**Kick-off: driverless battery-electric farm tractor**

Our crews do row-crop work under contract, and drivers are scarce. We need a tractor that follows rows by satellite with nobody aboard. We'll build ten a year for our own fleet and repair them at our depots.

**Work**
- 74 kW of rated power, for 1.6 h on a charge.
- 15 kN steady pull, and 25 km/h on farm roads.
- Rear three-point hitch to ISO 730 category 2: 1,500 kg at the link ends, from 250 mm or lower to 850 mm or higher.
- Power take-off to ISO 500 type 1: 540 rpm, at least 35 kW.
- Tows our trailers. Their eyes are 50 mm thick, take a 30 mm pin and press down with up to 3 kN.

**Ground**
- 1,800 mm track, to match our beds, on the 380/85R24 tyres that we stock (1,250 mm across, W12 x 24 rims).
- Turning radius 3.5 m at the outer wheels.
- All four wheels stay down when one front wheel stands 200 mm above the other.
- Mud, wash-down, and -10 to 40 °C.

**Size**
- At most 4.7 m long, 2.5 m wide and 2.4 m high with everything fitted, and 4,500 kg without an implement.

**Safety**
- Anyone on either side, or a supervisor by radio, can stop it.
- From 25 km/h with a full implement raised, it stops within 10 m on dry ground, also if its electrical supply fails.
- Parked without power, it holds that load on a 20 % slope.

**Making it**
- Aim for a works cost of about €160,000 each.
- Our shop is a plate, machining and plastics shop. Its lathe takes nothing over 280 mm in diameter, and it can't grind tooth flanks.

## Design

**Pull and turning decide the corners**

I start with the turn. If only the front wheels steer, at a mean 32°, a 2,180 mm wheelbase turns about a point 2.18 / tan 32° = 3.5 m from the centreline. The outer front wheel then runs at almost 5 m, so both axles have to steer. With 35° on the inner wheels, the centre moves to about 1.09 / tan 35° + 0.555 = 2.1 m, and the outer wheels run at √(3.0² + 1.09²) = 3.2 m.

A central motor would need driveshafts with joints that run at 36°, on four corners. I give each wheel its own motor instead, behind the wheel on the steered knuckle. Four of 18.5 kW make the 74 kW.

A pull of 15 kN on a 625 mm radius asks 2,340 Nm a wheel. A motor of 60 Nm is small enough for a housing 214 mm across, but needs a reduction of about 40. One planetary stage with my smallest sun gives only 110/16 = 6.9. I use two stages in one ring gear that turns with the wheel, with the second carrier fixed to the spindle: (1 + 110/16) x (1 + 110/22) - 1 = 46.25. That gives 2,775 Nm before losses, say 2,700 Nm, or 17.3 kN for four wheels. At 135 rpm of the wheel the motor runs at 6,240 rpm, under its 6,500.

One ring for both stages means one broaching. Suns and planets are hobbed and case-hardened 16MnCr5, and their flanks stay unground, which brings some noise and wear. How long the teeth last has still to be worked out and proved on a test bench. The hub is 278 mm across, to suit the lathe, and centres a wheel with a 278.3 mm bore. The wheel flange and brake disc are wider, so they are cut from plate. The rims are spun in halves and welded.

**Knuckles, beams and steering**

The motor puts the kingpin 345 mm inboard of the wheel's centre. The worst standing load is on a rear wheel with the implement up. If the tractor's own weight splits evenly, the rear axle carries 1,975 + 1,500 + 1,500 x 1.02 / 2.18 = 4,180 kg, so each wheel carries 20.5 kN. On bushes 437 mm apart that makes 20.5 x 345 / 437 = 16.2 kN. A 50 mm kingpin in a 34 mm bronze bush then sees 9.5 N/mm², which greased bronze carries.

Each axle has one double-rod cylinder, 70/50 mm at 180 bar: 33.9 kN, of which I count on 27 kN. I guess the twist of a loaded tyre that is free to roll at 0.7 x 20.5 kN x 0.1 m = 1.4 kNm. At full rear lock the levers are 101 and 187 mm, which asks 22 kN. The arms are set so that the wheels roll nearly true when one axle steers. Counter-steering and crab steering then scrub the tyres somewhat at full lock.

Four wheels on a rigid frame would lift one on rough ground. The front beam therefore rocks 8° each way on an 80 mm pin, which lets one wheel stand 1,800 x sin 8° = 250 mm higher. The rear beam is the same weldment without the pivot tube, bolted fast, so the hitch stays steady.

**Energy, frame and cables**

1.6 h at 74 kW is 118 kWh. Eight modules of 135 V and 112 Ah hold 121 kWh and weigh 720 kg. Between the wheels there is no room for them, because the rails stand only 344 mm apart to clear the steered wheels. They go above the rails as two packs in line. That raises the centre of gravity but keeps the body narrow. So that the tractor doesn't tip, the controller limits its speed in bends and on side slopes. I put the tractor's centre of gravity at 0.9 m and a raised implement's at 1.4 m; together that is 1.04 m, 0.51 m ahead of the rear axle. The tractor would tip over the line from the outer rear tyre to the front pivot. At full lock that line passes 0.61 m beside the centre of gravity and 0.18 m above the ground, so it takes 0.61 / (1.04 - 0.18) = 0.71 g. From the kingpins' sensors and the inertial unit the controller adds up bend and side slope, and holds the sum to 0.3 g: 9 km/h in the tightest turn on the level, and 5 km/h on a 20 % side slope. Both heights are estimates, so they are to be measured before the first tractor carries an implement.

The frame is two rails of 12.7 mm S355 plate, joined by crossmembers and a shelf. Castings would need patterns for ten sets a year; laser-cut plate needs none. Over the front beam each rail is arched until only 129 mm of depth is left. If the front axle's 19.4 kN triples in a pothole and all of it reaches the pivot, with 130 mm to the full section, the stress there is 58,200 x 130 / (2 x 35,200) = 107 N/mm².

Inverters, hydraulics and brake valve stand on side trays. Pump, coolant manifold and battery chiller hang on a tray under the belly, which unbolts as one unit. The wheels' leads and hoses leave the rails through 110 mm holes with grommets, then run to the knuckles in slack loops. The motors' elbows look inboard, away from the tyres.

**Hitch, take-off and towing**

Links of 850 mm are lifted at 365 mm by rods from 280 mm arms. The arms swing 74°, which takes the link ends from 203 to 972 mm. The load's torque about the rockshaft is greatest with the arms level, about 9.5 kNm, where the rams have a 158 mm lever. The rams are weakest at the top, with 107 mm: two 70 mm rams at the lift's own 130 bar give 10.7 kNm there. I count on four fifths of it, 8.6 kNm, against the 7.8 kNm that 1,500 kg asks and some 0.2 kNm for the linkage itself.

The take-off is a bought gear motor, 700 Nm at 540 rpm. A shaft from a wheel motor couldn't keep its speed while the tractor slows. The tow jaw carries its pin 80 mm behind the splined stub. The trailer's 3 kN on one jaw, 387 mm out, bends it to 67 N/mm².

**Stopping with nobody aboard**

Motor braking dies with the supply, so each hub has a 440 mm disc and a 3,400 Nm calliper, fed from an accumulator through a valve that applies them when it is dead. Two buttons, one on each rear fender, and a radio receiver open both channels of a safety relay. The relay cuts the wheel motors' torque and closes the callipers at once, since a faulty controller could otherwise drive against them. It cuts the take-off's torque at once too, since the shaft may have caught someone; only the pump runs on, for the steering. The inverters take the signal for the parking brakes on an input of its own, so these stay off while the tractor slows. Three seconds later the contactors open and the spring-applied brakes on the motors hold the tractor.

**A shell for ten a year**

Glass-fibre laminate costs hours of hand work on each panel. I vacuum-form ABS, 3.5 to 5 mm thick, trim it on the router and screw it to seven plate hoops through rubber cushions. ABS grows about 0.09 mm per metre and kelvin, so the panels slide on sleeves in 12.5 mm holes. The small lamp and nose pieces are printed.

**Building and servicing**

Frame, beams and knuckles are welded first; the seats of the kingpins and of the front pivot are welded on a mandrel and honed in line. Motors and hubs are built up as complete corners and pinned to the beams, and the axles are hung in the frame. Hitch, electrics, packs and cables follow, then hoops and panels, and the wheels last. With the hub cap off, the drive shaft pulls out. Once the cap is back on and the service brakes are released, the wheel rolls free for towing.

**Check against the brief**

- Power: met. Run time: missed at the motors' shafts; 121 / 74 = 1.63 h holds only if the 74 kW are counted at the packs and these are run empty, and losses and a reserve shorten it. With wheels, take-off and pump all at their ratings it's under an hour. The packs need larger modules, sized for the losses and the reserve, within the 550 kg left under the mass limit, and the hoops and panels over them must rise to make room.
- Pull: not shown. On firm ground rolling takes about 4 % of the weight, 1.5 kN, of the wheels' 17.3 kN and leaves 15.8 kN. That is only 5 % to spare, and rolling and gear losses are both guesses. Soft soil takes more, and above 6 % the pull falls short, so the gears must trade some spare speed for pull, or the motors give more torque. Pull and grip there are then to be tested.
- Speed: met, about 29.5 km/h on a tyre pressed to 580 mm.
- Hitch: load and heights met. One link snagged at the pump's 180 bar would take the thrust of both rams, far above these loads, so the lift has its own relief valve at 130 bar, on the pump's side of the load-holding checks. Strength of a snagged link: missed even so. At the bottom its ball would hold 33.3 kN, and 33,300 x 485 / 36,900 = 438 N/mm² is over the 345 at which the bar yields. The links, and the arms, rods and pins on each side, must be made to bear both rams without using up the room beside the tyre. At full sway a link clears the steered tyre by an estimated 9 mm, to be tested.
- Take-off: met, 39.6 kW.
- Trailer: met for eye, pin and weight, but missed on rough ground. The jaws stand 56 mm apart, which lets a 50 mm eye tip only a few degrees up or down. A dip could break the jaws and free the trailer, so they must give way to a head that tips and rolls with the drawbar. Its pivots, their strength and its room under the take-off have to be worked out, and rough ground is then to be tested.
- Track and tyres: met. The rear tyres carry 2,090 kg each, and more under a long implement, so their load rating must be confirmed. Bought wheels with the standard 281 mm bore would sit loose on the hub, so they mustn't be fitted without a centring ring, which has still to be drawn.
- Turning: 3.2 m by geometry; scrub, and steering at a standstill or with one wheel slipping, are to be tested.
- Uneven ground: met, 250 mm.
- Mud, washing and heat: hubs and motors are sealed and panels can slide; to be tested.
- Cold: missed for charging. Lithium cells mustn't be charged below 0 °C, and the chiller only cools, so the packs' water loop needs a heater, which isn't in the model yet.
- Size: met, 4.2 x 2.18 x 2.08 m.
- Mass: 3,950 kg is an estimate; the first tractor must be weighed.
- Stop controls: met by the layout; the radio range is to be tested.
- Following rows: satellite receiver, two antennas and row camera are fitted, but the accuracy isn't shown; the steering software has to be proved on your beds.
- Stopping: 4 x 3,400 / 0.625 = 21.8 kN slows 5,450 kg at 4 m/s², so 6 m plus response time; to be tested.
- Slope: met, 4 x 64 x 46.25 / 0.625 = 18.9 kN against 10.5 kN.
- Cost: not costed, so the €160,000 is open until parts and hours are priced. Plate weldments, formed panels, unground gears, one ring for two stages and bought units serve it.

The model that follows doesn't have the stronger links, arms, rods and pins, the tow head, the larger packs, their heater or the change for more pull yet. Don't release it before the whole stronger linkage and the tow head are in, since people could be hurt. The batteries and the pull hold it up too, unless a shorter run, no charging in frost and less pull on soft soil will do for you.

design.py (build123d, millimetres) builds the pieces and their assembly, and ends with product, the parts list, where each made piece names the folder of its shop programs. Its other words: bodies: what moves as one, the first standing still; joins: how the copies of a body hold; joints: a tree, each at 0 in the pose drawn; stops: copies that meet at the end of a range; loops: pins that close a linkage; couples: gears, screws, belts and cables; rolls: how it runs on the floor; cables: drawn only; order: each copy with the way it comes from, and how far; show: about six seconds of the product at work; along: threaded on before the wire is fixed; yearly: how many are made in a year; spec: the ratings, loads, sizes and flows of such a product; drives: what moves each axis; tools: tool points with their payload; tolerances: datums, sizes and fits that matter, by piece. Part 1 of 4:

FILE: design.py
"""Driverless electric tractor: four wheel motors, four-wheel steering, three-point hitch and power take-off."""
import cmath
import functools
import math
from collections import defaultdict

from build123d import *


# ---- Shell sizes. The nose points to -y, and +x is the tractor's left.
# Control net of the left half of the skin: ribs from the nose to the tail, each from the centre line down to the skirt.
NET = [
    [(0, -1740, 1712), (0, -1890, 1680), (0, -2020, 1636), (0, -2062, 1560), (0, -2070, 1530), (0, -2071, 1490), (0, -2071, 1440), (0, -2070, 1380), (0, -2067, 1320), (0, -2062, 1240), (0, -2052, 1100), (0, -2042, 850), (0, -2054, 560)],
    [(0, -1720, 1717), (90, -1865, 1683), (160, -2002, 1635), (180, -2045, 1560), (182, -2052, 1530), (182, -2053, 1490), (182, -2053, 1440), (180, -2052, 1380), (175, -2050, 1320), (168, -2046, 1240), (160, -2040, 1100), (165, -2038, 850), (170, -2052, 560)],
    [(0, -1675, 1726), (165, -1790, 1690), (295, -1905, 1636), (325, -1935, 1558), (330, -1940, 1528), (331, -1940, 1490), (330, -1940, 1440), (326, -1940, 1380), (316, -1942, 1320), (304, -1946, 1240), (290, -1955, 1100), (290, -1965, 850), (285, -1975, 560)],
    [(0, -1600, 1740), (205, -1675, 1710), (355, -1730, 1655), (385, -1745, 1564), (391, -1748, 1522), (391, -1750, 1486), (389, -1752, 1430), (380, -1756, 1365), (362, -1764, 1310), (346, -1776, 1235), (336, -1795, 1110), (332, -1815, 860), (322, -1825, 560)],
    [(0, -1480, 1758), (225, -1520, 1737), (382, -1545, 1680), (415, -1560, 1578), (423, -1560, 1528), (402, -1560, 1510), (424, -1560, 1435), (420, -1560, 1385), (398, -1560, 1355), (348, -1560, 1275), (345, -1560, 1180), (335, -1560, 900), (320, -1560, 560)],
    [(0, -1300, 1772), (240, -1315, 1755), (400, -1325, 1695), (435, -1330, 1592), (444, -1330, 1550), (416, -1330, 1533), (449, -1330, 1487), (451, -1330, 1448), (426, -1330, 1422), (330, -1330, 1337), (338, -1330, 1260), (322, -1330, 920), (312, -1330, 560)],
    [(0, -1050, 1780), (245, -1050, 1762), (405, -1050, 1700), (440, -1050, 1597), (448, -1050, 1557), (444, -1050, 1535), (456, -1050, 1497), (457, -1050, 1462), (431, -1050, 1435), (330, -1050, 1347), (338, -1050, 1270), (322, -1050, 920), (312, -1050, 560)],
    [(0, -780, 1754), (245, -780, 1736), (405, -780, 1675), (440, -780, 1570), (449, -780, 1535), (455, -780, 1505), (461, -780, 1470), (462, -780, 1435), (436, -790, 1405), (332, -810, 1312), (336, -820, 1230), (322, -820, 910), (312, -820, 560)],
    [(0, -545, 1717), (240, -545, 1699), (395, -545, 1644), (440, -545, 1545), (455, -545, 1505), (466, -550, 1465), (474, -560, 1410), (476, -570, 1355), (452, -580, 1315), (350, -600, 1215), (338, -610, 1125), (324, -620, 900), (314, -620, 560)],
    [(0, -380, 1688), (230, -380, 1671), (380, -380, 1620), (435, -380, 1515), (462, -380, 1465), (488, -388, 1422), (508, -405, 1350), (514, -430, 1245), (496, -432, 1190), (440, -425, 1120), (420, -405, 1030), (410, -390, 850), (410, -390, 520)],
    [(0, -220, 1662), (220, -220, 1648), (360, -220, 1600), (430, -220, 1480), (490, -225, 1425), (570, -240, 1408), (650, -270, 1355), (690, -290, 1235), (700, -290, 1145), (705, -280, 1055), (705, -262, 950), (700, -250, 780), (690, -250, 520)],
    [(0, -70, 1650), (210, -70, 1638), (350, -70, 1590), (430, -70, 1465), (510, -70, 1415), (640, -80, 1416), (750, -110, 1365), (820, -130, 1240), (840, -135, 1140), (848, -135, 1050), (845, -135, 950), (830, -135, 780), (800, -135, 520)],
    [(0, 130, 1668), (220, 130, 1655), (370, 130, 1605), (450, 130, 1480), (530, 130, 1422), (660, 130, 1420), (780, 120, 1372), (850, 100, 1260), (872, 90, 1160), (880, 80, 1060), (878, 70, 950), (864, 60, 780), (835, 50, 520)],
    [(0, 400, 1712), (250, 400, 1697), (420, 400, 1645), (510, 400, 1535), (590, 400, 1480), (700, 400, 1462), (810, 400, 1410), (878, 395, 1310), (905, 380, 1200), (916, 360, 1080), (916, 340, 950), (906, 310, 780), (880, 280, 520)],
    [(0, 680, 1752), (280, 680, 1736), (460, 680, 1680), (555, 680, 1580), (640, 680, 1545), (740, 680, 1528), (845, 680, 1478), (908, 680, 1385), (938, 680, 1280), (946, 670, 1150), (946, 660, 1000), (940, 640, 800), (925, 620, 520)],
    [(0, 960, 1726), (290, 960, 1714), (470, 960, 1672), (565, 960, 1595), (650, 960, 1580), (750, 960, 1568), (852, 960, 1520), (912, 960, 1430), (940, 960, 1330), (948, 960, 1200), (948, 960, 1030), (945, 960, 820), (935, 960, 520)],
    [(0, 1220, 1697), (290, 1215, 1688), (470, 1205, 1655), (565, 1200, 1590), (650, 1200, 1575), (750, 1200, 1562), (847, 1200, 1514), (907, 1200, 1422), (934, 1200, 1320), (942, 1200, 1190), (944, 1200, 1020), (942, 1200, 820), (935, 1200, 520)],
    [(0, 1400, 1682), (290, 1375, 1670), (470, 1340, 1630), (565, 1350, 1540), (650, 1360, 1512), (750, 1360, 1498), (840, 1360, 1455), (898, 1360, 1378), (923, 1360, 1285), (932, 1360, 1160), (935, 1360, 1000), (935, 1360, 810), (930, 1360, 520)],
    [(0, 1440, 1560), (290, 1435, 1550), (470, 1440, 1515), (565, 1480, 1445), (650, 1495, 1420), (745, 1495, 1405), (830, 1495, 1370), (885, 1495, 1310), (908, 1495, 1225), (918, 1495, 1110), (922, 1495, 970), (922, 1495, 800), (920, 1495, 520)],
    [(0, 1710, 1340), (290, 1710, 1328), (470, 1710, 1300), (565, 1710, 1270), (650, 1710, 1258), (735, 1708, 1246), (810, 1700, 1222), (858, 1690, 1175), (882, 1680, 1105), (894, 1680, 1020), (900, 1680, 920), (902, 1680, 780), (902, 1680, 520)],
]
WALL = 3.5
WALLS = defaultdict(lambda: WALL, Pod=5, Deck=4.5)  # the largest panels are thicker
BELT = 3  # the line of the net along which the top panels meet the sides
LID_GAP, PANEL_GAP, BOND = 4, 1, 0.1
# Seams, as (rib, point) on the net
NOSE_SEAM = [(3.15, BELT), (3.25, 6), (3.12, 7.6), (2.68, 9), (2.55, 10), (2.62, 11.32)]
POD_SEAM = [(8.1, BELT), (8.15, 6), (8.35, 8), (8.6, 9.6)]
HOOD_SEAM = [(8.1, 0), (8.1, BELT)]
DECK_SEAM = [(12.95, 0), (13.15, 1), (13.6, 2), (13.92, BELT)]
FENDER_SEAM = [(13.92, BELT), (14.2, 3.9), (14.8, 4.6), (15.8, 4.55), (17, 4.15), (18.5, 3.7)]
# Free edges and openings of the left half
CHIN_EDGE = [[(0, -2051, 628), (90, -2048, 628), (172, -2034, 628)], [(172, -2034, 628), (205, -2018, 665), (244, -1990, 700), (288, -1931, 740)]]
FLANK_EDGE = [[(318, -1815, 766), (325, -1766, 772)], [(325, -1766, 772), (329, -1704, 821), (333, -1647, 904), (334, -1573, 946), (331, -1480, 954)],
              [(331, -1480, 954), (324, -1150, 958), (325, -880, 1000), (335, -715, 1112), (352, -610, 1146)]]
POD_EDGE = [[(519, -387, 1096), (613, -324, 1064), (684, -266, 976), (700, -241, 822), (701, -229, 578)], [(701, -229, 578), (778, -150, 577), (827, -18, 575), (879, 267, 569)],
            [(879, 267, 569), (899, 304, 757), (915, 370, 926), (926, 466, 1065), (932, 597, 1205), (933, 762, 1303), (928, 953, 1357), (922, 1129, 1365), (915, 1307, 1333), (902, 1441, 1286), (877, 1579, 1228)],
            [(877, 1579, 1228), (830, 1632, 1252), (760, 1640, 1285), (690, 1625, 1315)]]
WINDOW = [[(0, -2064, 1503), (149, -2046, 1503), (273, -1977, 1501), (322, -1918, 1499), (350, -1862, 1488)], [(350, -1862, 1488), (361, -1828, 1440), (364, -1805, 1381)],
          [(364, -1805, 1381), (332, -1879, 1335), (298, -1922, 1245), (271, -1953, 1054), (256, -1973, 882)], [(256, -1973, 882), (206, -2010, 840), (152, -2032, 799)],
          [(152, -2032, 799), (87, -2042, 783), (0, -2045, 780)]]
BEVEL, BEVEL_FROM, BEVEL_TO = 13, 4, 44  # the nose turns in toward its window
SHIELD_DEPTH = BEVEL + WALL + BOND
SHIELD_EDGE = [(0, 1516), (340, 1516), (349, 1460), (351, 1368), (322, 1312), (291, 1235), (269, 1054), (256, 872), (156, 783), (80, 765), (0, 765)]
TRIM_EDGE = [(0, 1440), (80, 1440), (120, 1472), (228, 1490), (268, 1468), (260, 1378), (172, 1318), (110, 1240), (96, 1130), (78, 975), (48, 943), (0, 943)]
TRIM_THICK = 12
LAMP_EDGE = [[(292, 1357), (229, 1335), (162, 1270), (123, 1186)], [(123, 1186), (170, 1184), (218, 1207), (273, 1275), (292, 1357)]]
LAMP_DEEP, LENS = 10, 3
LAMP_CUPS = [(222, 1272, 42), (160, 1216, 21)]  # x, z, radius
FRONT_INSERT = [(119, 1138), (236, 1166), (217, 892), (111, 816)]
SIDE_INSERT = [[(-1819, 1009), (-1814, 1140), (-1768, 1246), (-1673, 1314), (-1548, 1340)], [(-1548, 1340), (-1610, 1219), (-1660, 1095), (-1725, 1040), (-1819, 1009)]]
GILL = [[(-1674, 1495), (-1534, 1519), (-1330, 1541), (-1116, 1546)], [(-1116, 1546), (-1055, 1517)], [(-1055, 1517), (-1304, 1506), (-1507, 1478), (-1664, 1449)], [(-1664, 1449), (-1674, 1495)]]
GILL_EASE, GILL_CORNER, GILL_LAP = 20, 5, 12
RADAR_Z, BEZEL_W, BEZEL_H, BEZEL_RIM = 865, 150, 114, 14
EYE_Z = 1470  # row camera over the trim
TAIL_LAMP, TAIL_LONG, TAIL_WIDE, TAIL_HIGH = (790, 1505, 1385), 190, 120, 26
STOP_AT, RESET_AT = (899, 1095, 1432), (765, 1193, 1542)
STUB_AT, WHIP_AT, EYE_BOLT_AT = (629, -29, 1410), (660, 65, 1409), (599, -95, 1412)
GNSS_AT = [(0, 30, 1656), (0, 1095, 1708)]
MAST_Y, MAST_D = -1045, 136
CHARGE_AT, CHARGE_PORT, ISOLATOR_AT = (858, 40, 706), 112, (866, 60, 880)  # in the right pod
# Hoops: y, half span and height of the feet, the corners of the left half, and the panel screws that each carries
SHELF_Z, TRAY_Z, LOFT_Z = 946, 606, 1256
HOOPS = {
    "Nose hoop": (-1862, 215, SHELF_Z, [(215, 1300), (270, 1540), (150, 1610)], [("Nose", 298, -1908, 1010), ("Nose", 308, -1893, 1090), ("Nose", 364, -1822, 1545), ("Hood", 150, -1827, 1675)]),
    "Front hoop": (-1580, 255, SHELF_Z, [(255, 1300), (330, 1560), (200, 1660)], [("Flank", 334, -1545, 1010), ("Flank", 418, -1545, 1420), ("Hood", 300, -1545, 1702)]),
    "Bulkhead hoop": (-630, 255, SHELF_Z, [(255, 1280), (360, 1520), (200, 1640)], [("Flank", 348, -665, 1205), ("Flank", 460, -665, 1485), ("Hood", 300, -665, 1690)]),
    "Pod hoop": (-170, 680, TRAY_Z, [(720, 1220), (400, 1385), (300, 1560)], [("Pod", 793, -140, 720), ("Pod", 800, -140, 1240), ("Saddle", 240, -205, 1632)]),
    "Waist hoop": (200, 740, TRAY_Z, [(780, 1230), (400, 1420), (270, 1590)], [("Pod", 884, 165, 720), ("Pod", 862, 165, 1250), ("Saddle", 250, 235, 1655)]),
    "Deck hoop": (800, 255, SHELF_Z, [(255, 1330), (600, 1470), (300, 1650)], [("Pod", 830, 835, 1500), ("Deck", 330, 835, 1705)]),
    "Tail hoop": (1200, 150, LOFT_Z, [(150, 1360), (600, 1480), (300, 1610)], [("Pod", 835, 1165, 1510), ("Deck", 330, 1165, 1680)]),
}
# The panel screws go through the thin sheet, so their heads lie on the skin
HOOP_W, CUSHION, PAD_T, PAD_W, PAD_L, PAD_END = 44, 8, 7.94, 32, 70, 15
HOOP_T = defaultdict(lambda: 6.35, {"Front hoop": 12.7, "Bulkhead hoop": 12.7})  # these two carry the mast
PANEL_HOLE, PANEL_SLEEVE, PANEL_WASHER = 12.5, 8.2, 18  # a screw tightens on its sleeve, and the panel slides under the washer as it warms
UP = Align.CENTER, Align.CENTER, Align.MIN

# ---- Running gear
WHEELBASE, AXLE_Z, KINGPIN_X, WHEEL_OFFSET = 2180, 625, 555, 345
AXLE_Y = {"front": -WHEELBASE / 2, "rear": WHEELBASE / 2}
HANDS = {"left": 1, "right": -1}
ROCK = 8
T6, T8, T10, T13, T16, T19, T25, T38 = 6.35, 7.94, 9.53, 12.7, 15.88, 19.05, 25.4, 38.1  # stock plate
PITCH = {3: 0.5, 4: 0.7, 6: 1, 8: 1.25, 10: 1.5, 12: 1.75, 16: 2, 20: 2.5}
CLEAR = {3: 3.4, 4: 4.5, 6: 6.6, 8: 9, 10: 11, 12: 13.5, 16: 17.5, 20: 22}
PRESS, SNUG, SLIP, END_PLAY = 0.05, 0.02, 0.06, 0.5
BUSH_PRESS, BUSH_EASE = 0.09, 0.15  # a bush is bored oversize, since it closes as it is pressed in
TYRE_R, LUGS, BEAD_R, BEAD_TAPER, RIM_FLANGE, RIM_HALF, STUDS, STUD_PCD = 625, 20, 307.15, math.tan(math.radians(5)), 25.4, 152.5, 10, 335
RIM_BORE = 278.3  # the hub centres the wheel; the standard's 281 is beyond the lathe's swing
CARCASS = [(326, RIM_HALF), (450, 190), (530, 179), (566, 138), (585, 0)]  # radius, half width
LINER = [(BEAD_R - 3.6, 124), (390, 152), (460, 164), (515, 140), (550, 70)]
TREAD = [(TYRE_R, 16), (603, 184), (500, 181)]
LUG = [(-14, 0, 24), (30, 4.8, 20), (105, 11.5, 18), (192, 16, 21)]  # across, lag in degrees, half thickness
RIM_LINE = [(RIM_BORE / 2, T6), (256, T6), (268, 78), (294, 88), *((BEAD_R - T6 - BEAD_TAPER * (RIM_HALF - z), z) for z in (106, RIM_HALF + T6)), (324, RIM_HALF + T6 + 0.3), (BEAD_R + RIM_FLANGE - T6, 174)]
VALVE_Z = 46
# A corner's pieces lie along z, measured outward from the kingpin
FACE_IN, KNUCKLE_HALF, KNUCKLE_W = 175, 240, 146
FACE_OUT = FACE_IN + T25
KINGPIN_D, KINGPIN_PCD, BUSH_FLANGE, BUSH_LONG = 50, 88, 4, 34
YOKE_TOP = KNUCKLE_HALF - END_PLAY - BUSH_FLANGE
YOKE_LOW, YOKE_ROOT, THROAT_X = -170, 330, 395
SPINDLE_FLANGE, SPINDLE_PCD, SPIGOT_D, SHOULDER_D = 220, 200, 120, 146
HUB_IN, HUB_OUT, BARREL_D, HUB_D, TEETH_END, RING_OUT, CAP_SEAT, CAP_OUT, CAP_PCD = 238, 380, 212, 278, 495, 501, 511, 523, 250
HUB_SHOULDER, FLANGE_PCD, SPACER_LONG = WHEEL_OFFSET - T6, 244, 41
DISC_D, DISC_T, PAD_GAP = 440, 15.5, 0.3  # service brake
FLANGE_AT = HUB_SHOULDER - T19
DISC_AT = FLANGE_AT - SPACER_LONG - DISC_T
CALLIPER_BOLTS, CALLIPER_PORT = [(s * 30, y) for s in (1, -1) for y in (175, 215)], 170
PILOT_D, GLAND_D, GLAND_DEEP, HUB_CORD = 226, 232, 1.5, 2  # the ring gear's pilots, and the O-rings round them
TAPER_AT, TAPER_W, TAPER_BORE, TAPER_D = (254, 312), 25, 110, 150  # 32922
NOSE_AF, SHAFT_AF = 76, 15.875
MODULE, RING, SHIFT, BACKLASH = 2, 110, 0.3, 0.14  # the suns' teeth are shifted outward, and the planets' inward
SLOW_SUN, FAST_SUN = 22, 16
SLOW_PLANET, FAST_PLANET = (RING - SLOW_SUN) // 2, (RING - FAST_SUN) // 2
SLOW_AT, SLOW_W, FAST_AT, FAST_W = 385, 50, 466, 22  # where each stage begins, and its face width
WASHER_T, THRUST = 1, 1.2  # a thrust washer, and the room that it has
MOTOR_D, TIE_PCD, SHIELD_T, BRAKE_D, BRAKE_PCD, BRAKE_W, RESOLVER_D, COVER_T, COVER_END = 214, 197, 18, 148, 132, 62, 76, 1.9, -106
SHIELD_RIM, BRAKE_BACK, RECESS = 10, -SHIELD_T - BRAKE_W, 2
RESOLVER_END = BRAKE_BACK - 16
WAVE_AT, WAVE_FITTED, WAVE_FREE = -13, 2, 4
# The housing's bore narrows by two ramps, so that neither O-ring of the cooling jacket touches a cross hole on its way in
MOUTH_D, JACKET_SEATS, RAMP = 180, [(177, 38), (174, 128)], 4.5  # diameter, and where the seat begins
JACKET_CORD, JACKET_GROOVE, KEEPER_AT = 3, 2.3, 148
JACKET_RINGS = {name: (d - 5, z + 7) for name, (d, z) in zip(("Large jacket ring", "Small jacket ring"), JACKET_SEATS)}  # bore, place
MOTOR_PORTS, PORT_D, PORT_PITCH, PLUG_D, WATER_BORE = (22, 66, 110), 16, 1.5, 26, 11  # phases, coolant in, coolant out
ELBOW_TURN, ELBOW_REACH = {"front": 35, "rear": 20}, 34  # the elbows on the ports look inboard, so that their leads bow away from the tyre
# Axle beams and steering
BEAM_IN, BEAM_TOP, BEAM_LOW, PIVOT_D, PIVOT_BUSH, PIVOT_TUBE, BOSS_SPIGOT = 65, 155, -125, 80, 60, 126, 74
BEAM_OUT = BEAM_IN + T19
BEAM_BOLTS = [(s * x, z) for x, z in ((145, 130), (145, 40), (145, -80), (330, 45), (330, -95)) for s in (1, -1)]
ROD_Y, ROD_Z, ROD_EYE, STROKE, STEERING_PORT, JAW = -190, 85, 325, 100, 145, 26
# The arm's eye, outboard and ahead of the kingpin. The wheels roll true when one axle steers: midway between what crab and counter-steering ask.
ARM_EYE = {"front": (142, 178), "rear": (-33, 195)}
ROD_END, JAM_NUT, TOE_SET = 70, 10, 3
BARS, LIFT_BARS, STEERING_BORE, STEERING_ROD, RAM_BORE = 180, 130, 70, 50, 70  # the lift has a relief valve of its own

# ---- Frame
DECK_T, HANGER_T = T10, T38
RAIL_X, RAIL_LOW, RAIL_TOP, TOWER_TOP, TOWER_FOOT, NOSE_Y, BUMPER_Y = 172, 520, SHELF_Z - DECK_T, LOFT_Z - DECK_T, 718, -1863, -1770
RAIL_OUT = RAIL_X + T13
ARCH_Z = AXLE_Z + BEAM_TOP / math.cos(math.radians(ROCK)) + RAIL_OUT * math.tan(math.radians(ROCK))
HANGER_Y = BEAM_OUT + BUSH_FLANGE + END_PLAY
BACK_Y = AXLE_Y["rear"] + BEAM_OUT + T19
CROSS_YS, RIB_YS = (-1600, -680, -330, 500), (-150, 160)
CABLE_GATES, HOSE_GATE = {"front": (-820, 800), "rear": (650, 800)}, (-1470, 872)
CABLE_GATE_D, HOSE_GATE_D = 110, 60
PACK_YS, PACK_LONG, PACK_HALF, PACK_HIGH, CASE_T, CASE_LIP, CELL_PITCH = (-1105, -80), 880, 258, 545, 3.04, 32, 208
CASE_BOLTS = [(s * (PACK_HALF + 22), y) for s in (1, -1) for y in (-300, 300)]
GATE_Z, POLE_X, SENSE_X, CHILL_XS, MAIN_X = PACK_HIGH - 28, 20, 118, (-92, -122), 149  # lanes of the packs' leads, sense line and hoses, and of the radiator's mains
HOSE_D, MAIN_D, MAST_GATE, GROMMET_HOLE, SIGNAL_HOLE, MAIN_HOLE, ROOF_Z = 18, 32, 28, 22, 12, 40, SHELF_Z + PACK_HIGH + 22
CASE_GATES, CHILL_GATES, SENSE_GATE = [(s * POLE_X, GATE_Z) for s in (1, -1)], [(x, GATE_Z) for x in CHILL_XS], (SENSE_X, GATE_Z)
DROP_Y, CHILL_Y, RISE_Y = -566, 414, 800  # where leads and hoses pass the shelf
SHELF_GATES, MAIN_GATES = [(x, DROP_Y) for x, _ in CASE_GATES] + [(x, CHILL_Y) for x in CHILL_XS], [(s * MAIN_X, DROP_Y) for s in (1, -1)]
# The cooling plant stands on a tray that is screwed on under a window in the belly
SUMP_Z, SUMP_Y, SUMP_WINDOW = RAIL_LOW - T10, 85, (284, 800)
SUMP_BOLTS = [(s * 157, SUMP_Y + y) for s in (1, -1) for y in (-360, -120, 120, 360)]
LASHING_EYES = [(-1700, 585), (1275, 660)]
# The baffle makes the fan draw its air from under the nose
BAFFLE_Y, BAFFLE_EDGE = -1795, [(310, SHELF_Z + 1), (314, 1190), (328, 1370), (352, 1520, 80), (310, 1615, 60), (200, 1662, 200)]
BAFFLE_BOLTS = [(s * 205, SHELF_Z + z) for s in (1, -1) for z in (60, 460)]
LAMP_LANE, EYE_LANE = (182, ROOF_Z), (204, ROOF_Z + 10)
# Bought units on feet: body (x, y, z), screw size, and where they stand
UNITS = {
    "Battery module": ((440, 200, 500), 8, [(0, y + (k - 1.5) * CELL_PITCH, SHELF_Z) for y in PACK_YS for k in range(4)]),
    "Pack switch": ((70, 140, 40), 6, [(0, y + 1.5 * CELL_PITCH, SHELF_Z + 500) for y in PACK_YS]),
    "Inverter": ((80, 170, 170), 8, [(-x, y, TRAY_Z) for y in (-92, 130) for x in (345, 450, 555)]),
    "Distribution box": ((250, 280, 190), 8, [(-150, 570, SHELF_Z)]),
    "Converter": ((80, 260, 220), 8, [(45, 570, SHELF_Z)]),
    "Control battery": ((160, 270, 210), 8, [(205, 570, SHELF_Z)]),
    "Vehicle controller": ((240, 110, 55), 6, [(0, 965, LOFT_Z)]),
    "Navigation computer": ((260, 115, 85), 6, [(0, 1100, LOFT_Z)]),
    "Safety relay": ((80, 130, 70), 6, [(-230, 1030, LOFT_Z)]),
    "Stop receiver": ((80, 130, 50), 6, [(230, 1030, LOFT_Z)]),
    "Power pack": ((250, 300, 320), 8, [(535, 35, TRAY_Z)]),
    "Valve block": ((90, 200, 130), 8, [(350, 20, TRAY_Z)]),
    "Brake valve": ((150, 66, 90), 8, [(410, -176, TRAY_Z)]),
    "Radiator": ((440, 60, 520), 8, [(0, BAFFLE_Y + 30, SHELF_Z)]),
    "Coolant pump": ((130, 110, 180), 8, [(-30, -200, SUMP_Z)]),
    "Coolant manifold": ((190, 150, 90), 8, [(0, 0, SUMP_Z)]),
    "Battery chiller": ((270, 290, 200), 8, [(0, 285, SUMP_Z)]),
    "Charge inlet": ((90, 100, 150), 6, [(-725, CHARGE_AT[1], TRAY_Z)]),
}
FOOT_T, FOOT_OUT = 6, 12
STOP_BOX, BOX_AT, BOARD, BOARD_HOLES = (140, 100, 42), (0, 1305, LOFT_Z), (104, 72), (94, 62)
MAST_Z, MAST_TOP, MAST_PCD, RADAR_Y = 1735, 1850, 116, -1968

# ---- Hitch (ISO 730, category 2) and power take-off (ISO 500, type 1), as (y, z)
HITCH_X, LINK_LONG, LINK_HOLE, LINK_FLAT, LINK_ANGLE, BALL_W, BALL_R = 250, 850, 365, (70, 190), 17.5, 45, 60
LINK_SPAN = 825 + BALL_W  # between the balls' centres: the standard's span lies between their inner faces
LIFT_X = HITCH_X + (LINK_SPAN / 2 - HITCH_X) * LINK_HOLE / LINK_LONG  # a lift rod holds its link on the line from ball to ball, so that the load doesn't roll it
STABILISER_X, STABILISER_LONG = 400, 270
FOOT_JAW, TOP_PIN_D, TOP_BORE = 39, 25.5, 25.7
TOW_Y, TOW_Z, TOW_GAP, TOW_PIN_D = 1580, 460, 56, 30
LINK_PIVOT, RAM_PIVOT, ROCKSHAFT = (1260, 457), (1260, 600), (1300, 1130)
ARM_ANGLE, ARM_LONG, ARM_RAM, LIFT_RANGE, ROCKSHAFT_D, ROCKSHAFT_SEAT = 10, 280, 170, (-49, 25), 69.85, 86
TOP_PIVOT, TOP_END, STAY_PIVOT, TOP_W = (1412, 877), (1957, 1164), (1400, 1225), 51
PTO_Z, PTO_MOTOR_Z, PTO_FRONT, PTO_FACE, STUB_END = 660, 945, 880, 1350, 150
PTO_BOLTS = [(s * 140, z) for s in (1, -1) for z in (830, 1060)]
TOP_BOLTS = [(s * 72, TOP_PIVOT[1] + z) for s in (1, -1) for z in (-50, 50)]


# ---- The skin
def net_point(i, j):
    """The net runs on as its mirror image across the centre plane, and straight past tail and skirt."""
    if i < 0 or j < 0:
        x, y, z = net_point(abs(i), abs(j))
        return x if i < 0 and j < 0 else -x, y, z
    if i >= len(NET):
        return tuple(2 * a - b for a, b in zip(net_point(i - 1, j), net_point(i - 2, j)))
    if j >= len(NET[0]):
        return tuple(2 * a - b for a, b in zip(net_point(i, j - 1), net_point(i, j - 2)))
    return NET[i][j]


@functools.cache
def net_cell(i, j):
    return list(zip(*(net_point(i + a, j + b) for a in range(-1, 3) for b in range(-1, 3))))


def skin(u, v):
    """The cubic B-spline surface over the net: u counts the ribs, v the points down a rib."""
    blend = lambda t: ((1 - t) ** 3, 3 * t ** 3 - 6 * t * t + 4, 3 * (t + t * t - t ** 3) + 1, t ** 3)
    i, j = math.floor(u), math.floor(v)
    weights = [a * b / 36 for a in blend(u - i) for b in blend(v - j)]
    return tuple(dot(weights, axis) for axis in net_cell(i, j))


def dot(a, b):
    return sum(p * q for p, q in zip(a, b))


def step(point, way, far):
    return tuple(p + far * w for p, w in zip(point, way))


def cross(a, b):
    return a[1] * b[2] - a[2] * b[1], a[2] * b[0] - a[0] * b[2], a[0] * b[1] - a[1] * b[0]


def tangents(surface, u, v, h=1e-4):
    at = surface(u, v)
    return at, *([(q - p) / h for p, q in zip(at, surface(*on))] for on in ((u + h, v), (u, v + h)))


def under(surface, u, v, depth):
    """The point that lies depth below the surface."""
    at, du, dv = tangents(surface, u, v)
    inward = cross(du, dv)
    return step(at, inward, depth / math.hypot(*inward))


@functools.cache
def landmarks():
    return {(u, v): skin(u, v) for u in spread(0.1, len(NET) - 1, 40) for v in spread(0.1, len(NET[0]) - 1, 24)}


@functools.cache
def on_skin(point):
    """(u, v) of the skin's point nearest to a point of the left half."""
    u, v = min(landmarks(), key=lambda w: math.dist(landmarks()[w], point))
    for _ in range(60):
        at, du, dv = tangents(skin, u, v)
        miss = step(point, at, -1)
        u, v = (w + max(-0.2, min(0.2, 0.6 * dot(miss, d) / dot(d, d))) for w, d in ((u, du), (v, dv)))
    return u, v


def outward(u, v):
    return -Vector(cross(*tangents(skin, u, v)[1:])).normalized()


def flip(point, side=-1):
    x, y, z = point
    return side * x, y, z


def seat(point, depth=0, side=1):
    """A plane that lies along the skin near the point, depth below it; its x runs toward the tail."""
    u, v = on_skin(tuple(point))
    normal = outward(u, v)
    return Plane(flip(under(skin, u, v, depth), side), flip(Vector(0, 1, 0) - normal * normal.Y, side), flip(normal, side))


def along(knots, count):
    """Evenly spaced points on the spline through the knots."""
    curve = Edge.make_spline([Vector(k) for k in knots])
    return [tuple(curve @ (k / count)) for k in range(count + 1)]


def seam(knots, gap, count=36):
    """Points along a seam on the inside of the wall, set off to its left by the gap."""
    spots = [w[:2] for w in along(knots, count)]
    line = [Vector(under(skin, *w, WALL)) for w in spots]
    ways = [(line[min(k + 1, count)] - line[max(k - 1, 0)]).normalized() for k in range(count + 1)]
    return [tuple(p + outward(*w).cross(t) * gap) for p, w, t in zip(line, spots, ways)]


def across(run):
    """A run that starts on the centre plane, with its mirror image before it."""
    return [flip(p) for p in run[:0:-1]] + list(run)


def both_halves(runs):
    """The closed edge of a panel from the runs of its left half, which begin and end on the centre plane."""
    return [across(runs[0]), *runs[1:-1], across(runs[-1][::-1])[::-1], *([flip(p) for p in run[::-1]] for run in runs[-2:0:-1])]


def symmetric(half):
    """A flat outline from its half."""
    return [p for p in half if p[0]] + [(-x, y) for x, y in half[::-1] if x]


def spread(first, last, count):
    return [first + (last - first) * k / count for k in range(count + 1)]


def sheet(frame, us, vs, depth=0, thick=WALL, surface=skin):
    """A wall of even thickness under the surface, lofted rib by rib, in the frame of its panel."""
    ribs = []
    for u in us:
        outer, inner = ([local(frame, under(surface, u, v, d)) for v in vs] for d in (depth, depth + thick))
        faces = [Edge.make_spline(line, parameters=list(range(len(vs)))) for line in (outer, inner[::-1])]
        ribs.append(Wire([faces[0], Edge.make_line(outer[-1], inner[-1]), faces[1], Edge.make_line(inner[0], outer[0])]))
    return Solid.make_loft(ribs)


def local(frame, point):
    offset = Vector(point) - frame.origin
    return Vector(offset.dot(frame.x_dir), offset.dot(frame.y_dir), offset.dot(frame.z_dir))


def spline_face(runs, ease=0):
    """A flat face inside spline runs; each run is drawn on to the start of the next, and eased into it over that length."""
    curves = [Edge.make_spline([Vector(p) for p in (*run[:-1], following[0])]) for run, following in zip(runs, runs[1:] + runs[:1])]
    kept = [curve.trim(ease / curve.length, 1 - ease / curve.length) for curve in curves] if ease else curves
    with BuildSketch(mode=Mode.PRIVATE) as face:
        with BuildLine():
            add(kept)
            for k in range(len(curves) if ease else 0):
                Bezier(kept[k - 1] @ 1, curves[k] @ 0, kept[k] @ 0)
        make_face()
    return face.sketch


def gill_face(margin):
    with BuildSketch(mode=Mode.PRIVATE) as face:
        add(spline_face(GILL, GILL_EASE))
        offset(amount=margin)
    return face.sketch


def rounded_face(corners, radius):
    with BuildSketch(mode=Mode.PRIVATE) as face:
        with BuildLine():
            FilletPolyline(*corners, radius=radius, close=True) if radius else Polyline(*corners, close=True)
        make_face()
    return face.sketch


def trim_line(frame, runs, ease=0):
    """A panel's edge as seen along its draw."""
    return spline_face([[tuple(local(frame, p))[:2] for p in run] for run in runs], ease)


def panel(blank, edge, windows=(), holes=()):
    """A formed blank, trimmed along its draw and drilled square to the skin."""
    with BuildPart() as part:
        add(blank)
        extrude(edge, amount=900, both=True, mode=Mode.INTERSECT)
        for window in windows:
            extrude(window, amount=900, both=True, mode=Mode.SUBTRACT)
        for at, normal, d in holes:
            with Locations(Plane(at, z_dir=normal)):
                Cylinder(d / 2, 40, mode=Mode.SUBTRACT)
    return part.part


def other_hand(piece):
    with BuildPart() as part:
        mirror(piece, about=Plane.XZ)
    return part.part


def handed(frame, side):
    """Where a left panel, or its other hand, stands."""
    return Plane(flip(frame.origin, side), flip(frame.x_dir, side), flip(frame.z_dir, side)).location


def drawn(origin, draw, length):
    """The frame of a panel: z is its draw, and x runs along its length."""
    draw = Vector(draw).normalized()
    return Plane(origin, Vector(length) - draw * draw.dot(Vector(length)), draw)


FRONT = drawn((0, -2070, 0), (0, -1, 0), (1, 0, 0))
SIDE = drawn((460, 0, 0), (1, 0, 0), (0, 1, 0))
FRAMES = {"Nose": FRONT, "Flank": SIDE, "Pod": drawn((800, 400, 1300), (1, -0.175, 0.5), (0, 1, 0.05)), "Hood": drawn((0, MAST_Y, 1770), (0, 0, 1), (0, 1, 0)),
          "Saddle": drawn((0, 0, 1700), (0, 0, 1), (0, 1, 0)), "Deck": drawn((0, 1000, 1740), (0, 0, 1), (1, 0, 0))}


def panel_holes(name, side=1):
    """Place, normal and diameter of each drilled hole, in the frame of the (left) panel."""
    holes = [(at, PANEL_HOLE) for *_, mounts in HOOPS.values() for on, *at in mounts if on == name]
    holes += {"Saddle": [(GNSS_AT[0], 17)], "Deck": [(GNSS_AT[1], 17)],
              "Pod": [(STOP_AT, 22.5), (TAIL_LAMP, 17)] + ([(RESET_AT, 17), (STUB_AT, 17), (WHIP_AT, 17), (EYE_BOLT_AT, 17)] if side > 0 else [(ISOLATOR_AT, 22.5)])}.get(name, [])
    frame = FRAMES[name]
    seats = [(seat(at, 0, s), d) for at, d in holes for s in ((1,) if name in ("Flank", "Pod") or not at[0] else (1, -1))]
    return [(local(frame, s.origin), local(frame, frame.origin + s.z_dir), d) for s, d in seats]


def crown(t, s):
    """The skin over the hood on a plain grid, t from front to back and s across: the ribs fan out round the nose."""
    u, v = 1.7 + 6.7 * t, BELT + 0.8
    middle = u * u - (v * v + 1.7 ** 2) * (1 - t) ** 2
    w = cmath.sqrt(complex(middle + (u * u - v * v - middle) * s * s - 3 * s * s * (1 - t) ** 6, 2 * u * v * s))
    return skin(w.real, w.imag)


@functools.cache
def window_rim():
    return [[on_skin(p) for p in along(run, 3 * len(run))] for run in WINDOW]


@functools.cache
def rim_chords():
    line = [skin(*w) for run in window_rim() for w in run]
    return [(a, step(b, a, -1)) for a, b in zip(line, line[1:]) if math.dist(a, b) > 1]


def nose_skin(u, v):
    """The skin of the nose, with the bevel that runs down to the window."""
    at, du, dv = tangents(skin, abs(u), v)
    misses = [(step(step(at, a, -1), way, -min(0.99, max(0.01, dot(step(at, a, -1), way) / dot(way, way)))), way) for a, way in sorted(rim_chords(), key=lambda c: math.dist(c[0], at))[:4]]
    miss, way = min(misses, key=lambda m: dot(m[0], m[0]))
    outside = math.hypot(*miss) * (dot(cross(way, miss), cross(du, dv)) < 0)
    t = min(1, max(0, (BEVEL_TO - outside) / (BEVEL_TO - BEVEL_FROM)))
    return under(skin, u, v, BEVEL * t * t * (3 - 2 * t))


# ---- Shell pieces
def make_hood():
    edge = both_halves([seam([(0, BELT), HOOD_SEAM[1]], LID_GAP, 70), seam(HOOD_SEAM[::-1], LID_GAP, 16)])
    with BuildSketch() as mast:
        Circle(MAST_D / 2 + 2)
    return panel(sheet(FRAMES["Hood"], [t ** 1.5 for t in spread(0, 1, 44)], spread(-1, 1, 48), surface=crown), trim_line(FRAMES["Hood"], edge), [mast.sketch], panel_holes("Hood"))


def make_saddle():
    edge = both_halves([seam(HOOD_SEAM, PANEL_GAP, 16), seam([HOOD_SEAM[1], DECK_SEAM[-1]], PANEL_GAP), seam(DECK_SEAM[::-1], PANEL_GAP, 16)])
    return panel(sheet(FRAMES["Saddle"], spread(7.8, 14.2, 32), spread(-3.6, 3.6, 48)), trim_line(FRAMES["Saddle"], edge), holes=panel_holes("Saddle"))


def make_deck():
    edge = both_halves([seam(DECK_SEAM, LID_GAP, 16)[:-1] + seam(FENDER_SEAM, LID_GAP)[1:], seam([FENDER_SEAM[-1], (FENDER_SEAM[-1][0], 0)], 0, 16)])
    return panel(sheet(FRAMES["Deck"], spread(12.75, 18.75, 36), spread(-5.25, 5.25, 56), thick=WALLS["Deck"]), trim_line(FRAMES["Deck"], edge, 12), holes=panel_holes("Deck"))


def make_nose():
    side = seam(NOSE_SEAM[::-1], PANEL_GAP)
    edge = both_halves([CHIN_EDGE[0], CHIN_EDGE[1] + side[:1], side, seam([NOSE_SEAM[0], (0, BELT)], PANEL_GAP, 20)])
    window = both_halves([[under(skin, *w, BEVEL) for w in run] for run in window_rim()])
    vs = [2.6 + 25.2 * t - 26.4 * t ** 2 + 10.5 * t ** 3 for t in spread(0, 1, 84)]  # even steps down the nose
    return panel(sheet(FRONT, [2.75 * t + 0.7 * t ** 3 for t in spread(-1, 1, 100)], vs, surface=nose_skin), trim_line(FRONT, edge), [trim_line(FRONT, window, 16)], panel_holes("Nose"))


@functools.cache
def make_left_flank():
    front, rear = seam(NOSE_SEAM, PANEL_GAP), seam(POD_SEAM[::-1], 2 * PANEL_GAP)
    edge = [front, front[-1:] + FLANK_EDGE[0], FLANK_EDGE[1], FLANK_EDGE[2] + rear[:1], rear, seam([POD_SEAM[0], NOSE_SEAM[0]], PANEL_GAP)]
    return panel(sheet(SIDE, spread(2.3, 8.85, 36), spread(2.6, 11.5, 72)), trim_line(SIDE, edge), [spline_face(SIDE_INSERT, 38), gill_face(GILL_CORNER)], panel_holes("Flank"))


def make_right_flank():
    return other_hand(make_left_flank())


@functools.cache
def pod():
    """Side pod and rear fender in one."""
    front, fender = seam(POD_SEAM, 2 * PANEL_GAP), seam(FENDER_SEAM[::-1], PANEL_GAP)
    edge = [front, front[-1:] + POD_EDGE[0], *POD_EDGE[1:3], POD_EDGE[3] + fender[:1], fender, seam([FENDER_SEAM[0], POD_SEAM[0]], PANEL_GAP)]
    return sheet(FRAMES["Pod"], spread(7.8, 19, 56), spread(2.5, 11.95, 56), thick=WALLS["Pod"]), trim_line(FRAMES["Pod"], edge)


def make_left_pod():
    return panel(*pod(), holes=panel_holes("Pod"))


def make_right_pod():
    with BuildSketch() as charge_port:
        with Locations(tuple(local(FRAMES["Pod"], seat(CHARGE_AT).origin))[:2]):
            Circle(CHARGE_PORT / 2)
    return other_hand(panel(*pod(), [charge_port.sketch], panel_holes("Pod", -1)))


def fascia(depth, thick, us, vs):
    return sheet(FRONT, spread(*us, 28), spread(*vs, 28), depth, thick)


def face_y(x, z, depth):
    """y of the nose's surface, depth under the skin, behind the point (x, z)."""
    y = -2040
    for _ in range(4):
        on = seat((abs(x), round(y), z), depth)
        y = on.origin.Y - ((abs(x) - on.origin.X) * on.z_dir.X + (z - on.origin.Z) * on.z_dir.Z) / on.z_dir.Y
    return y


def shield_holes():
    spots = [(0, EYE_Z, 16)] + [(s * x, z, 20.5) for x, z, _ in LAMP_CUPS for s in (1, -1)]
    return [(local(FRONT, (x, face_y(x, z, SHIELD_DEPTH), z)), Vector(0, 0, 1), d) for x, z, d in spots]


def make_shield():
    return panel(fascia(SHIELD_DEPTH, WALL, (-3.3, 3.3), (3.4, 11.45)), rounded_face(symmetric(SHIELD_EDGE), 12), holes=shield_holes())


def make_trim():
    return panel(fascia(SHIELD_DEPTH - BOND - TRIM_THICK, TRIM_THICK, (-2, 2), (4.2, 10.9)), rounded_face(symmetric(TRIM_EDGE), 32))


SLANT = 10  # the front inserts lie aslant in the printer
SLANTED = Plane(FRONT.location * Rot(0, 0, SLANT))


@functools.cache
def make_left_front_insert():
    return panel(sheet(SLANTED, spread(0.4, 1.95, 28), spread(9.2, 11.3, 28), SHIELD_DEPTH - BOND - 3, 3), Rot(0, 0, -SLANT) * rounded_face(FRONT_INSERT, 8))


def make_right_front_insert():
    return other_hand(make_left_front_insert())


INSERT = drawn((335, -1700, 1190), (1, 0.2, 0.2), (0, 1, 0))


@functools.cache
def make_left_side_insert():
    """Bonded behind the flank's window, and a fifth larger than it."""
    edge = [[INSERT.origin + (seat((345, y, z), WALL).origin.X - INSERT.origin.X, 1.2 * (y - INSERT.origin.Y), 1.2 * (z - INSERT.origin.Z)) for y, z in run] for run in SIDE_INSERT]
    return panel(sheet(INSERT, spread(2.3, 4.5, 24), spread(6.2, 10.8, 36), WALL + BOND, 3), trim_line(INSERT, edge))


def make_right_side_insert():
    return other_hand(make_left_side_insert())


@functools.cache
def make_left_gill():
    return panel(sheet(SIDE, spread(2.9, 6.4, 28), spread(3.4, 7, 36), WALL + 3 * BOND, 3), gill_face(GILL_CORNER + GILL_LAP))


def make_right_gill():
    return other_hand(make_left_gill())


@functools.cache
def make_left_reflector():
    with BuildPart() as part:
        add(panel(fascia(SHIELD_DEPTH - BOND - LAMP_DEEP, LAMP_DEEP, (0.5, 2.35), (6.7, 9.7)), spline_face(LAMP_EDGE)))
        for x, z, radius in LAMP_CUPS:
            floor = Vector(x, face_y(x, z, SHIELD_DEPTH - 3), z)
            with Locations(Plane(local(FRONT, floor), z_dir=local(FRONT, FRONT.origin + seat(floor).z_dir))):
                Cone(0.72 * radius, 1.1 * radius, LAMP_DEEP, align=UP, mode=Mode.SUBTRACT)
            with Locations(local(FRONT, floor)):
                Cylinder(10.1, 70, mode=Mode.SUBTRACT)
    return part.part


def make_right_reflector():
    return other_hand(make_left_reflector())


@functools.cache
def make_left_lens():
    return panel(fascia(SHIELD_DEPTH - 2 * BOND - LAMP_DEEP - LENS, LENS, (0.5, 2.35), (6.7, 9.7)), spline_face(LAMP_EDGE))


def make_right_lens():
    return other_hand(make_left_lens())


def make_radar_bezel():
    with BuildSketch() as frame:
        with Locations((0, RADAR_Z)):
            RectangleRounded(BEZEL_W, BEZEL_H, 8)
            RectangleRounded(BEZEL_W - 2 * BEZEL_RIM, BEZEL_H - 2 * BEZEL_RIM, 4, mode=Mode.SUBTRACT)
    return panel(fascia(SHIELD_DEPTH - BOND - 10, 10, (-0.7, 0.7), (10.4, 11.4)), frame.sketch)


TAIL = seat(TAIL_LAMP)


@functools.cache
def make_left_tail_lens():
    """A hollow blister whose rim follows the fender."""
    u, v = on_skin(TAIL_LAMP)
    with BuildPart() as part:
        for wall, mode in ((0, Mode.ADD), (3, Mode.SUBTRACT)):
            for z, size in ((-30 - wall, 1.04), (0, 1), (TAIL_HIGH - 9 - wall, 0.84), (TAIL_HIGH - wall, 0.55)):
                with BuildSketch(Plane.XY.offset(z)):
                    Ellipse(size * TAIL_LONG / 2 - wall, size * TAIL_WIDE / 2 - wall)
            loft(mode=mode)
        add(sheet(TAIL, spread(u - 1.1, u + 1, 16), spread(v - 1.3, v + 1.3, 16), -BOND, 50), mode=Mode.SUBTRACT)
    return part.part


def make_right_tail_lens():
    return other_hand(make_left_tail_lens())


# ---- Features that many pieces share
def polar(radius, angle):
    return radius * math.cos(math.radians(angle)), radius * math.sin(math.radians(angle))


def circle_of(count, pcd, start=0):
    return [polar(pcd / 2, start + 360 * k / count) for k in range(count)]


def sized(spots, d):
    return [(x, y, d) for x, y in spots]


def corners_of(x0, y0, x1, y1):
    return [(x0, y0), (x1, y0), (x1, y1), (x0, y1)]


def stepped(start, *lands):
    """Points (radius, z) of a stepped round; each land is (diameter, the z at which it ends)."""
    return [(d / 2, z) for (d, end), begin in zip(lands, (start, *(z for _, z in lands))) for z in (begin, end)]


def turned(outside, inside=None, edge=0.5):
    """A body of revolution about z, with its outer corners chamfered."""
    line = outside + (inside or [(0, outside[0][1]), (0, outside[-1][1])])[::-1]
    line = [p for p, q in zip(line, line[1:] + line[:1]) if p != q]
    broken = []
    for a, b, c in zip(line[-1:] + line, line, line[1:] + line[:1]):
        before, after = Vector(b) - Vector(a), Vector(c) - Vector(b)
        size = min(edge, 0.45 * before.length, 0.45 * after.length)
        square = b[0] and before.normalized().cross(after.normalized()).Z > 0.99
        broken += [Vector(b) - before.normalized() * size, Vector(b) + after.normalized() * size] if square else [Vector(b)]
    with BuildPart() as part:
        with BuildSketch(Plane.XZ):
            Polygon(*broken, align=None)
        revolve(axis=Axis.Z)
    return part.part


def sleeve(bore, d, start, end, edge=0.5):
    return turned(stepped(start, (d, end)), stepped(start, (bore, end)), edge)


def pitch_of(d, thread):
    """A thread is True if it is coarse, and its pitch if it is fine."""
    return PITCH[d] if thread is True else thread


def drilled(blank, holes):
    """The blank with holes (mouth, direction, diameter, depth, thread); a thread's core drill runs three pitches deeper."""
    with BuildPart() as part:
        add(blank)
        for at, way, d, depth, thread in holes:
            with Locations(Plane(at, z_dir=way)):
                Cylinder(d / 2, depth, align=UP, mode=Mode.SUBTRACT)
                if pitch := pitch_of(d, thread):
                    Cylinder(round(d - pitch + 0.01, 1) / 2, depth + 3 * pitch, align=UP, mode=Mode.SUBTRACT)
    return part.part


def down(spots, z, d, depth, thread=False, way=-1):
    return [((x, y, z), (0, 0, way), d, depth, thread) for x, y in spots]


def greased(z, way, to, radius):
    """Holes in a pin: the nipple's thread in the face at z, a passage along the axis, and its outlet."""
    return down([(0, 0)], z, 8, 8, 1, way), down([(0, 0)], z, 7, abs(to - z) + 3, way=way) + [((radius, 0, to), (-1, 0, 0), 4, radius, False)]


def plate(outline, thick, holes=(), slots=()):
    """A profile cut from plate. Corners are (x, y) or (x, y, radius); holes (x, y, d); slots (x, y, length, width)."""
    with BuildPart() as part:
        with BuildSketch() as sketch:
            add(rounded_face([p[:2] for p in outline], 0) if isinstance(outline, list) else outline)
            for x, y, radius in (p for p in outline if len(p) == 3) if isinstance(outline, list) else ():
                fillet(sketch.vertices().sort_by_distance((x, y))[0], radius)
            for x, y, d in holes:
                with Locations((x, y)):
                    Circle(d / 2, mode=Mode.SUBTRACT)
            for x, y, length, width in slots:
                with Locations((x, y)):
                    RectangleRounded(length, width, min(length, width) / 3, mode=Mode.SUBTRACT)
        extrude(amount=thick, dir=(0, 0, 1))
    return part.part


def disc(d):
    with BuildSketch(mode=Mode.PRIVATE) as face:
        Circle(d / 2)
    return face.sketch


def teeth(count, shift=0, backlash=BACKLASH, over=1, below=1.25):
    """Involute teeth of 20 degrees, one on +x, that reach so many modules over and below the shifted pitch circle: for each, its two flanks."""
    pitch, pressure = MODULE * count / 2, math.radians(20)
    base, root, tip = pitch * math.cos(pressure), pitch + (shift - below) * MODULE, pitch + (shift + over) * MODULE
    thick = (math.pi / 2 + 2 * shift * math.tan(pressure)) * MODULE - backlash
    involute = lambda r: math.tan(a := math.acos(min(1, base / r))) - a
    half = lambda r: math.degrees(thick / 2 / pitch + involute(pitch) - involute(r))
    radii = [root] * (root < base) + [max(root, base), (3 * max(root, base) + 2 * tip) / 5, tip]
    return [([polar(r, 360 * k / count - half(r)) for r in radii], [polar(r, 360 * k / count + half(r)) for r in radii[::-1]]) for k in range(count)]


def over_teeth(count, shift):
    return MODULE * (count + 2 + 2 * shift)


def inner_teeth(*sizes):
    return [p for flanks in teeth(*sizes) for flank in flanks for p in flank]


def toothed_face(flanks):
    edges = []
    for (up, back), (following, _) in zip(flanks, flanks[1:] + flanks[:1]):
        edges += [Edge.make_line(*run) for run in (up[:-2], back[2:]) if len(run) == 2]
        edges += [Edge.make_three_point_arc(*run) for run in (up[-3:], back[:3])]
        edges += [Edge.make_line(up[-1], back[0]), Edge.make_line(back[-1], following[0])]
    return Face(Wire(edges))


def hobbed(blank, count, shift, start, end):
    with BuildPart() as part:
        add(blank)
        extrude(Pos(0, 0, start - 30) * toothed_face(teeth(count, shift, over=1.1)), amount=end - start + 60, dir=(0, 0, 1), mode=Mode.INTERSECT)
    return part.part


def hexagon(across_flats):
    return circle_of(6, across_flats / math.cos(math.pi / 6), 30)


def broached(blank, outline, start, end):
    with BuildPart() as part:
        add(blank)
        extrude(Pos(0, 0, start) * Face(Wire.make_polygon(outline)), amount=end - start, dir=(0, 0, 1), mode=Mode.SUBTRACT)
    return part.part


def block(x0, x1, y0, y1, z0, z1, radius=0):
    with BuildPart() as part:
        with Locations(((x0 + x1) / 2, (y0 + y1) / 2, (z0 + z1) / 2)):
            Box(abs(x1 - x0), abs(y1 - y0), abs(z1 - z0))
        if radius:
            fillet(part.edges().filter_by(Axis.Z), radius)
    return part.part


def rod(d, start, end):
    return Solid.make_cylinder(d / 2, math.dist(start, end), Plane(start, z_dir=Vector(end) - Vector(start)))


def built_up(solids, hollows=()):
    with BuildPart() as part:
        add(list(solids))
        if hollows:
            add(list(hollows), mode=Mode.SUBTRACT)
    return part.part


# ---- Wheel
def make_tyre():
    whole = lambda half: half + [(r, -w) for r, w in half[::-1]]
    with BuildPart() as lug:
        for across_at, lag, half in LUG:
            with BuildSketch(Plane.XY.offset(across_at).rotated((0, 0, -lag))):
                Polygon(*whole([(TYRE_R + 5, half - 1), (TYRE_R - 110, half + 17)]), align=None)
        loft()
        with BuildSketch(Plane.YZ):
            Polygon(*whole(TREAD + [(545, 130), (566, 60)]), align=None)
        revolve(axis=Axis.Z, mode=Mode.INTERSECT)
    with BuildPart() as part:
        with BuildSketch(Plane.XZ):
            with BuildLine():
                Polyline(*whole(LINER))
                crown_arc = ThreePointArc(CARCASS[3], CARCASS[4], whole(CARCASS[3:4])[1])
                for end, s in enumerate((1, -1)):
                    wall = ThreePointArc(*((r, s * w) for r, w in CARCASS[:3]))
                    TangentArc(wall @ 1, crown_arc @ end, tangent=wall % 1)
                    Polyline(wall @ 0, (BEAD_R + 8, s * RIM_HALF), (BEAD_R - 2, s * (RIM_HALF - 10)), (LINER[0][0], s * LINER[0][1]))
            make_face()
        revolve(axis=Axis.Z)
        pair = lug.part, lug.part.mirror(Plane.XY)
        add([Rot(0, 0, 180 * k / LUGS) * pair[k % 2] for k in range(2 * LUGS)])
    return part.part


def rim_line():
    with BuildLine(mode=Mode.PRIVATE) as line:
        FilletPolyline(*RIM_LINE, radius=[12, 14, 8, 20, 14, 9])
    return line.wire()

VALVE_SEAT = Plane((256 + 12 * (VALVE_Z - T6) / (78 - T6), 0, VALVE_Z), z_dir=(T6 - 78, 0, 12))
RIM_HOLES = down(circle_of(STUDS, STUD_PCD, 90), T6, CLEAR[20], T6)
VALVE_HOLE = [(VALVE_SEAT.origin + VALVE_SEAT.z_dir, -VALVE_SEAT.z_dir, 16, 10, False)]


@functools.cache
def make_inner_rim():
    with BuildPart() as part:
        with BuildSketch(Plane.XZ):
            with BuildLine():
                add(rim_line())
                offset(amount=T6, side=Side.RIGHT)
            make_face()
        revolve(axis=Axis.Z)
    return drilled(part.part, RIM_HOLES)


def make_outer_rim():
    return drilled(make_inner_rim(), VALVE_HOLE)


def make_tyre_valve():
    """Its clamping nut is drawn in one with it"""
    return turned(stepped(-9, (16.3, 1), (22, 6), (12, 22), (8, 36)))


# ---- Hub, with two planetary stages in one turning ring: 46.25 to 1
SPINDLE_BOLTS, FLANGE_BOLTS, CAP_BOLTS, TIE_BOLTS = circle_of(8, SPINDLE_PCD, 22.5), circle_of(8, FLANGE_PCD), circle_of(8, CAP_PCD, 22.5), circle_of(4, TIE_PCD, 45)
SLOW_SPOTS, FAST_SPOTS, OIL_SPOTS = circle_of(4, MODULE * (SLOW_SUN + SLOW_PLANET), 45), circle_of(3, MODULE * (FAST_SUN + FAST_PLANET)), circle_of(4, 147)
CAGE_D, CAGE_BORE, CAGE_WINDOW, CHEEK_BOLTS = 208, 160, 94, circle_of(4, 186, 8) + circle_of(4, 186, -8)
NUT_AT, CARRIER_AT, CHEEK_AT = TAPER_AT[1] + TAPER_W, SLOW_AT - 28, SLOW_AT + SLOW_W + 2 * THRUST
SPINDLE_HOLES = down(SPINDLE_BOLTS, SPINDLE_FLANGE, CLEAR[16], 20)
HUB_HOLES = down(CAP_BOLTS, HUB_OUT, 12, 24, True) + down(FLANGE_BOLTS, HUB_SHOULDER, 16, 28, True, 1)
SPACER_HOLES = down(FLANGE_BOLTS, SPACER_LONG, CLEAR[16], SPACER_LONG)
RING_HOLES = down(CAP_BOLTS, RING_OUT, 13, RING_OUT - HUB_OUT)
PLUG_SPOTS = [(0, 52), (0, -52)]
CAP_HOLES = down(CAP_BOLTS, CAP_SEAT, CLEAR[12], 13) + down(PLUG_SPOTS, CAP_OUT, 12, CAP_OUT - TEETH_END + 4, True)
PIN_SEAT, SLOW_SHANK, SLOW_NEEDLE, FAST_SHANK, FAST_NEEDLE = 25, 20, 35, 16, 30
SUN_RACE, RACE_PLAY, NEEDLE_CUP, NEEDLE_W, SHAFT_AT = 25, 0.04, 7, 20, 180
SPLINE_AT, SPLINE_D = FAST_AT - FAST_SHANK - 1, 46.5
BUTTON_D, BUTTON_AT, BUTTON_T = 28, TEETH_END - 0.5, 9
OIL_HOLES = down(OIL_SPOTS, SLOW_AT, 7, SLOW_AT - CARRIER_AT)
POST_HOLES = down(CHEEK_BOLTS, CHEEK_AT, 10, 24, True)
SLOW_SEATS, FAST_SEATS = down(SLOW_SPOTS, SLOW_AT, PIN_SEAT, SLOW_AT - CARRIER_AT), down(FAST_SPOTS, FAST_AT, PIN_SEAT, FAST_SHANK + 1)
RING_TEETH = inner_teeth(RING, -SHIFT, -BACKLASH, 1.25, 0.8)
SUN_SPLINE = inner_teeth(SLOW_SUN, SHIFT, -0.1, (SPLINE_D - PRESS) / 2 / MODULE - SLOW_SUN / 2 - SHIFT, 0.6)
SPINDLE_SEATS = [(125, SPINDLE_FLANGE, TAPER_AT[0]), (TAPER_BORE + 0.04, TAPER_AT[0], NUT_AT - 4)]
SLIDING_SEAT = TAPER_BORE - RACE_PLAY, TAPER_AT[0] + TAPER_W, NUT_AT - 4  # f6: the outer cone slides, so that the nut can set the end play


def before_broaching(outline):
    return round(2 * min(math.hypot(*p) for p in outline) - 0.4, 1)


def spindle_blank(stock=0):
    """The motor housing sits on its spigot and against its shoulder, so that the welded knuckle doesn't set the rotor's bearings."""
    return turned(stepped(FACE_IN - 6, (SPIGOT_D - SLIP, FACE_IN), (SHOULDER_D, FACE_OUT), (238, SPINDLE_FLANGE), *((d + stock, end) for d, _, end in SPINDLE_SEATS), (105, CARRIER_AT), (86, SLOW_AT)),
                  stepped(FACE_IN - 6, (62 - SNUG, 185), (55, 187), (47, 194), (34, 206), (30, SLOW_AT - 12), (SUN_RACE + NEEDLE_CUP - SNUG, SLOW_AT)))


def make_spindle():
    with BuildPart() as part:
        add(spindle_blank())
        with BuildSketch(Plane.XY.offset(CARRIER_AT)):
            Circle(50)
            Polygon(*hexagon(NOSE_AF + PRESS), align=None, mode=Mode.SUBTRACT)
        extrude(amount=SLOW_AT - CARRIER_AT, mode=Mode.SUBTRACT)
        d, start, end = SLIDING_SEAT
        add(sleeve(d, SHOULDER_D, start, end, 0.2), mode=Mode.SUBTRACT)
    return drilled(part.part, SPINDLE_HOLES)


def hub_blank():
    return turned(stepped(HUB_IN, (BARREL_D, HUB_SHOULDER), (HUB_D, HUB_OUT), (PILOT_D - SLIP, SLOW_AT)),
                  stepped(HUB_IN, (160, HUB_IN + 13), (TAPER_D - PRESS, TAPER_AT[0] + TAPER_W), (140, TAPER_AT[1]), (TAPER_D - PRESS, NUT_AT), (176, CARRIER_AT - 2), (CAGE_D + 4, SLOW_AT)))


def make_hub():
    return drilled(hub_blank(), HUB_HOLES)


BARREL_HOLES = [(0, 0, BARREL_D + 0.4)] + sized(FLANGE_BOLTS, CLEAR[16])


def make_wheel_flange():
    return plate(disc(390), T19, BARREL_HOLES + sized(circle_of(STUDS, STUD_PCD, 90), 20))


def spacer_blank():
    return sleeve(BARREL_D + 0.4, 272, 0, SPACER_LONG)


def make_disc_spacer():
    return drilled(spacer_blank(), SPACER_HOLES)


def service_disc(thick):
    return plate(disc(DISC_D), thick, BARREL_HOLES)


def make_service_disc():
    return service_disc(DISC_T)


CALLIPER_THREADS = down(CALLIPER_BOLTS, FACE_OUT, 16, 30, way=1)
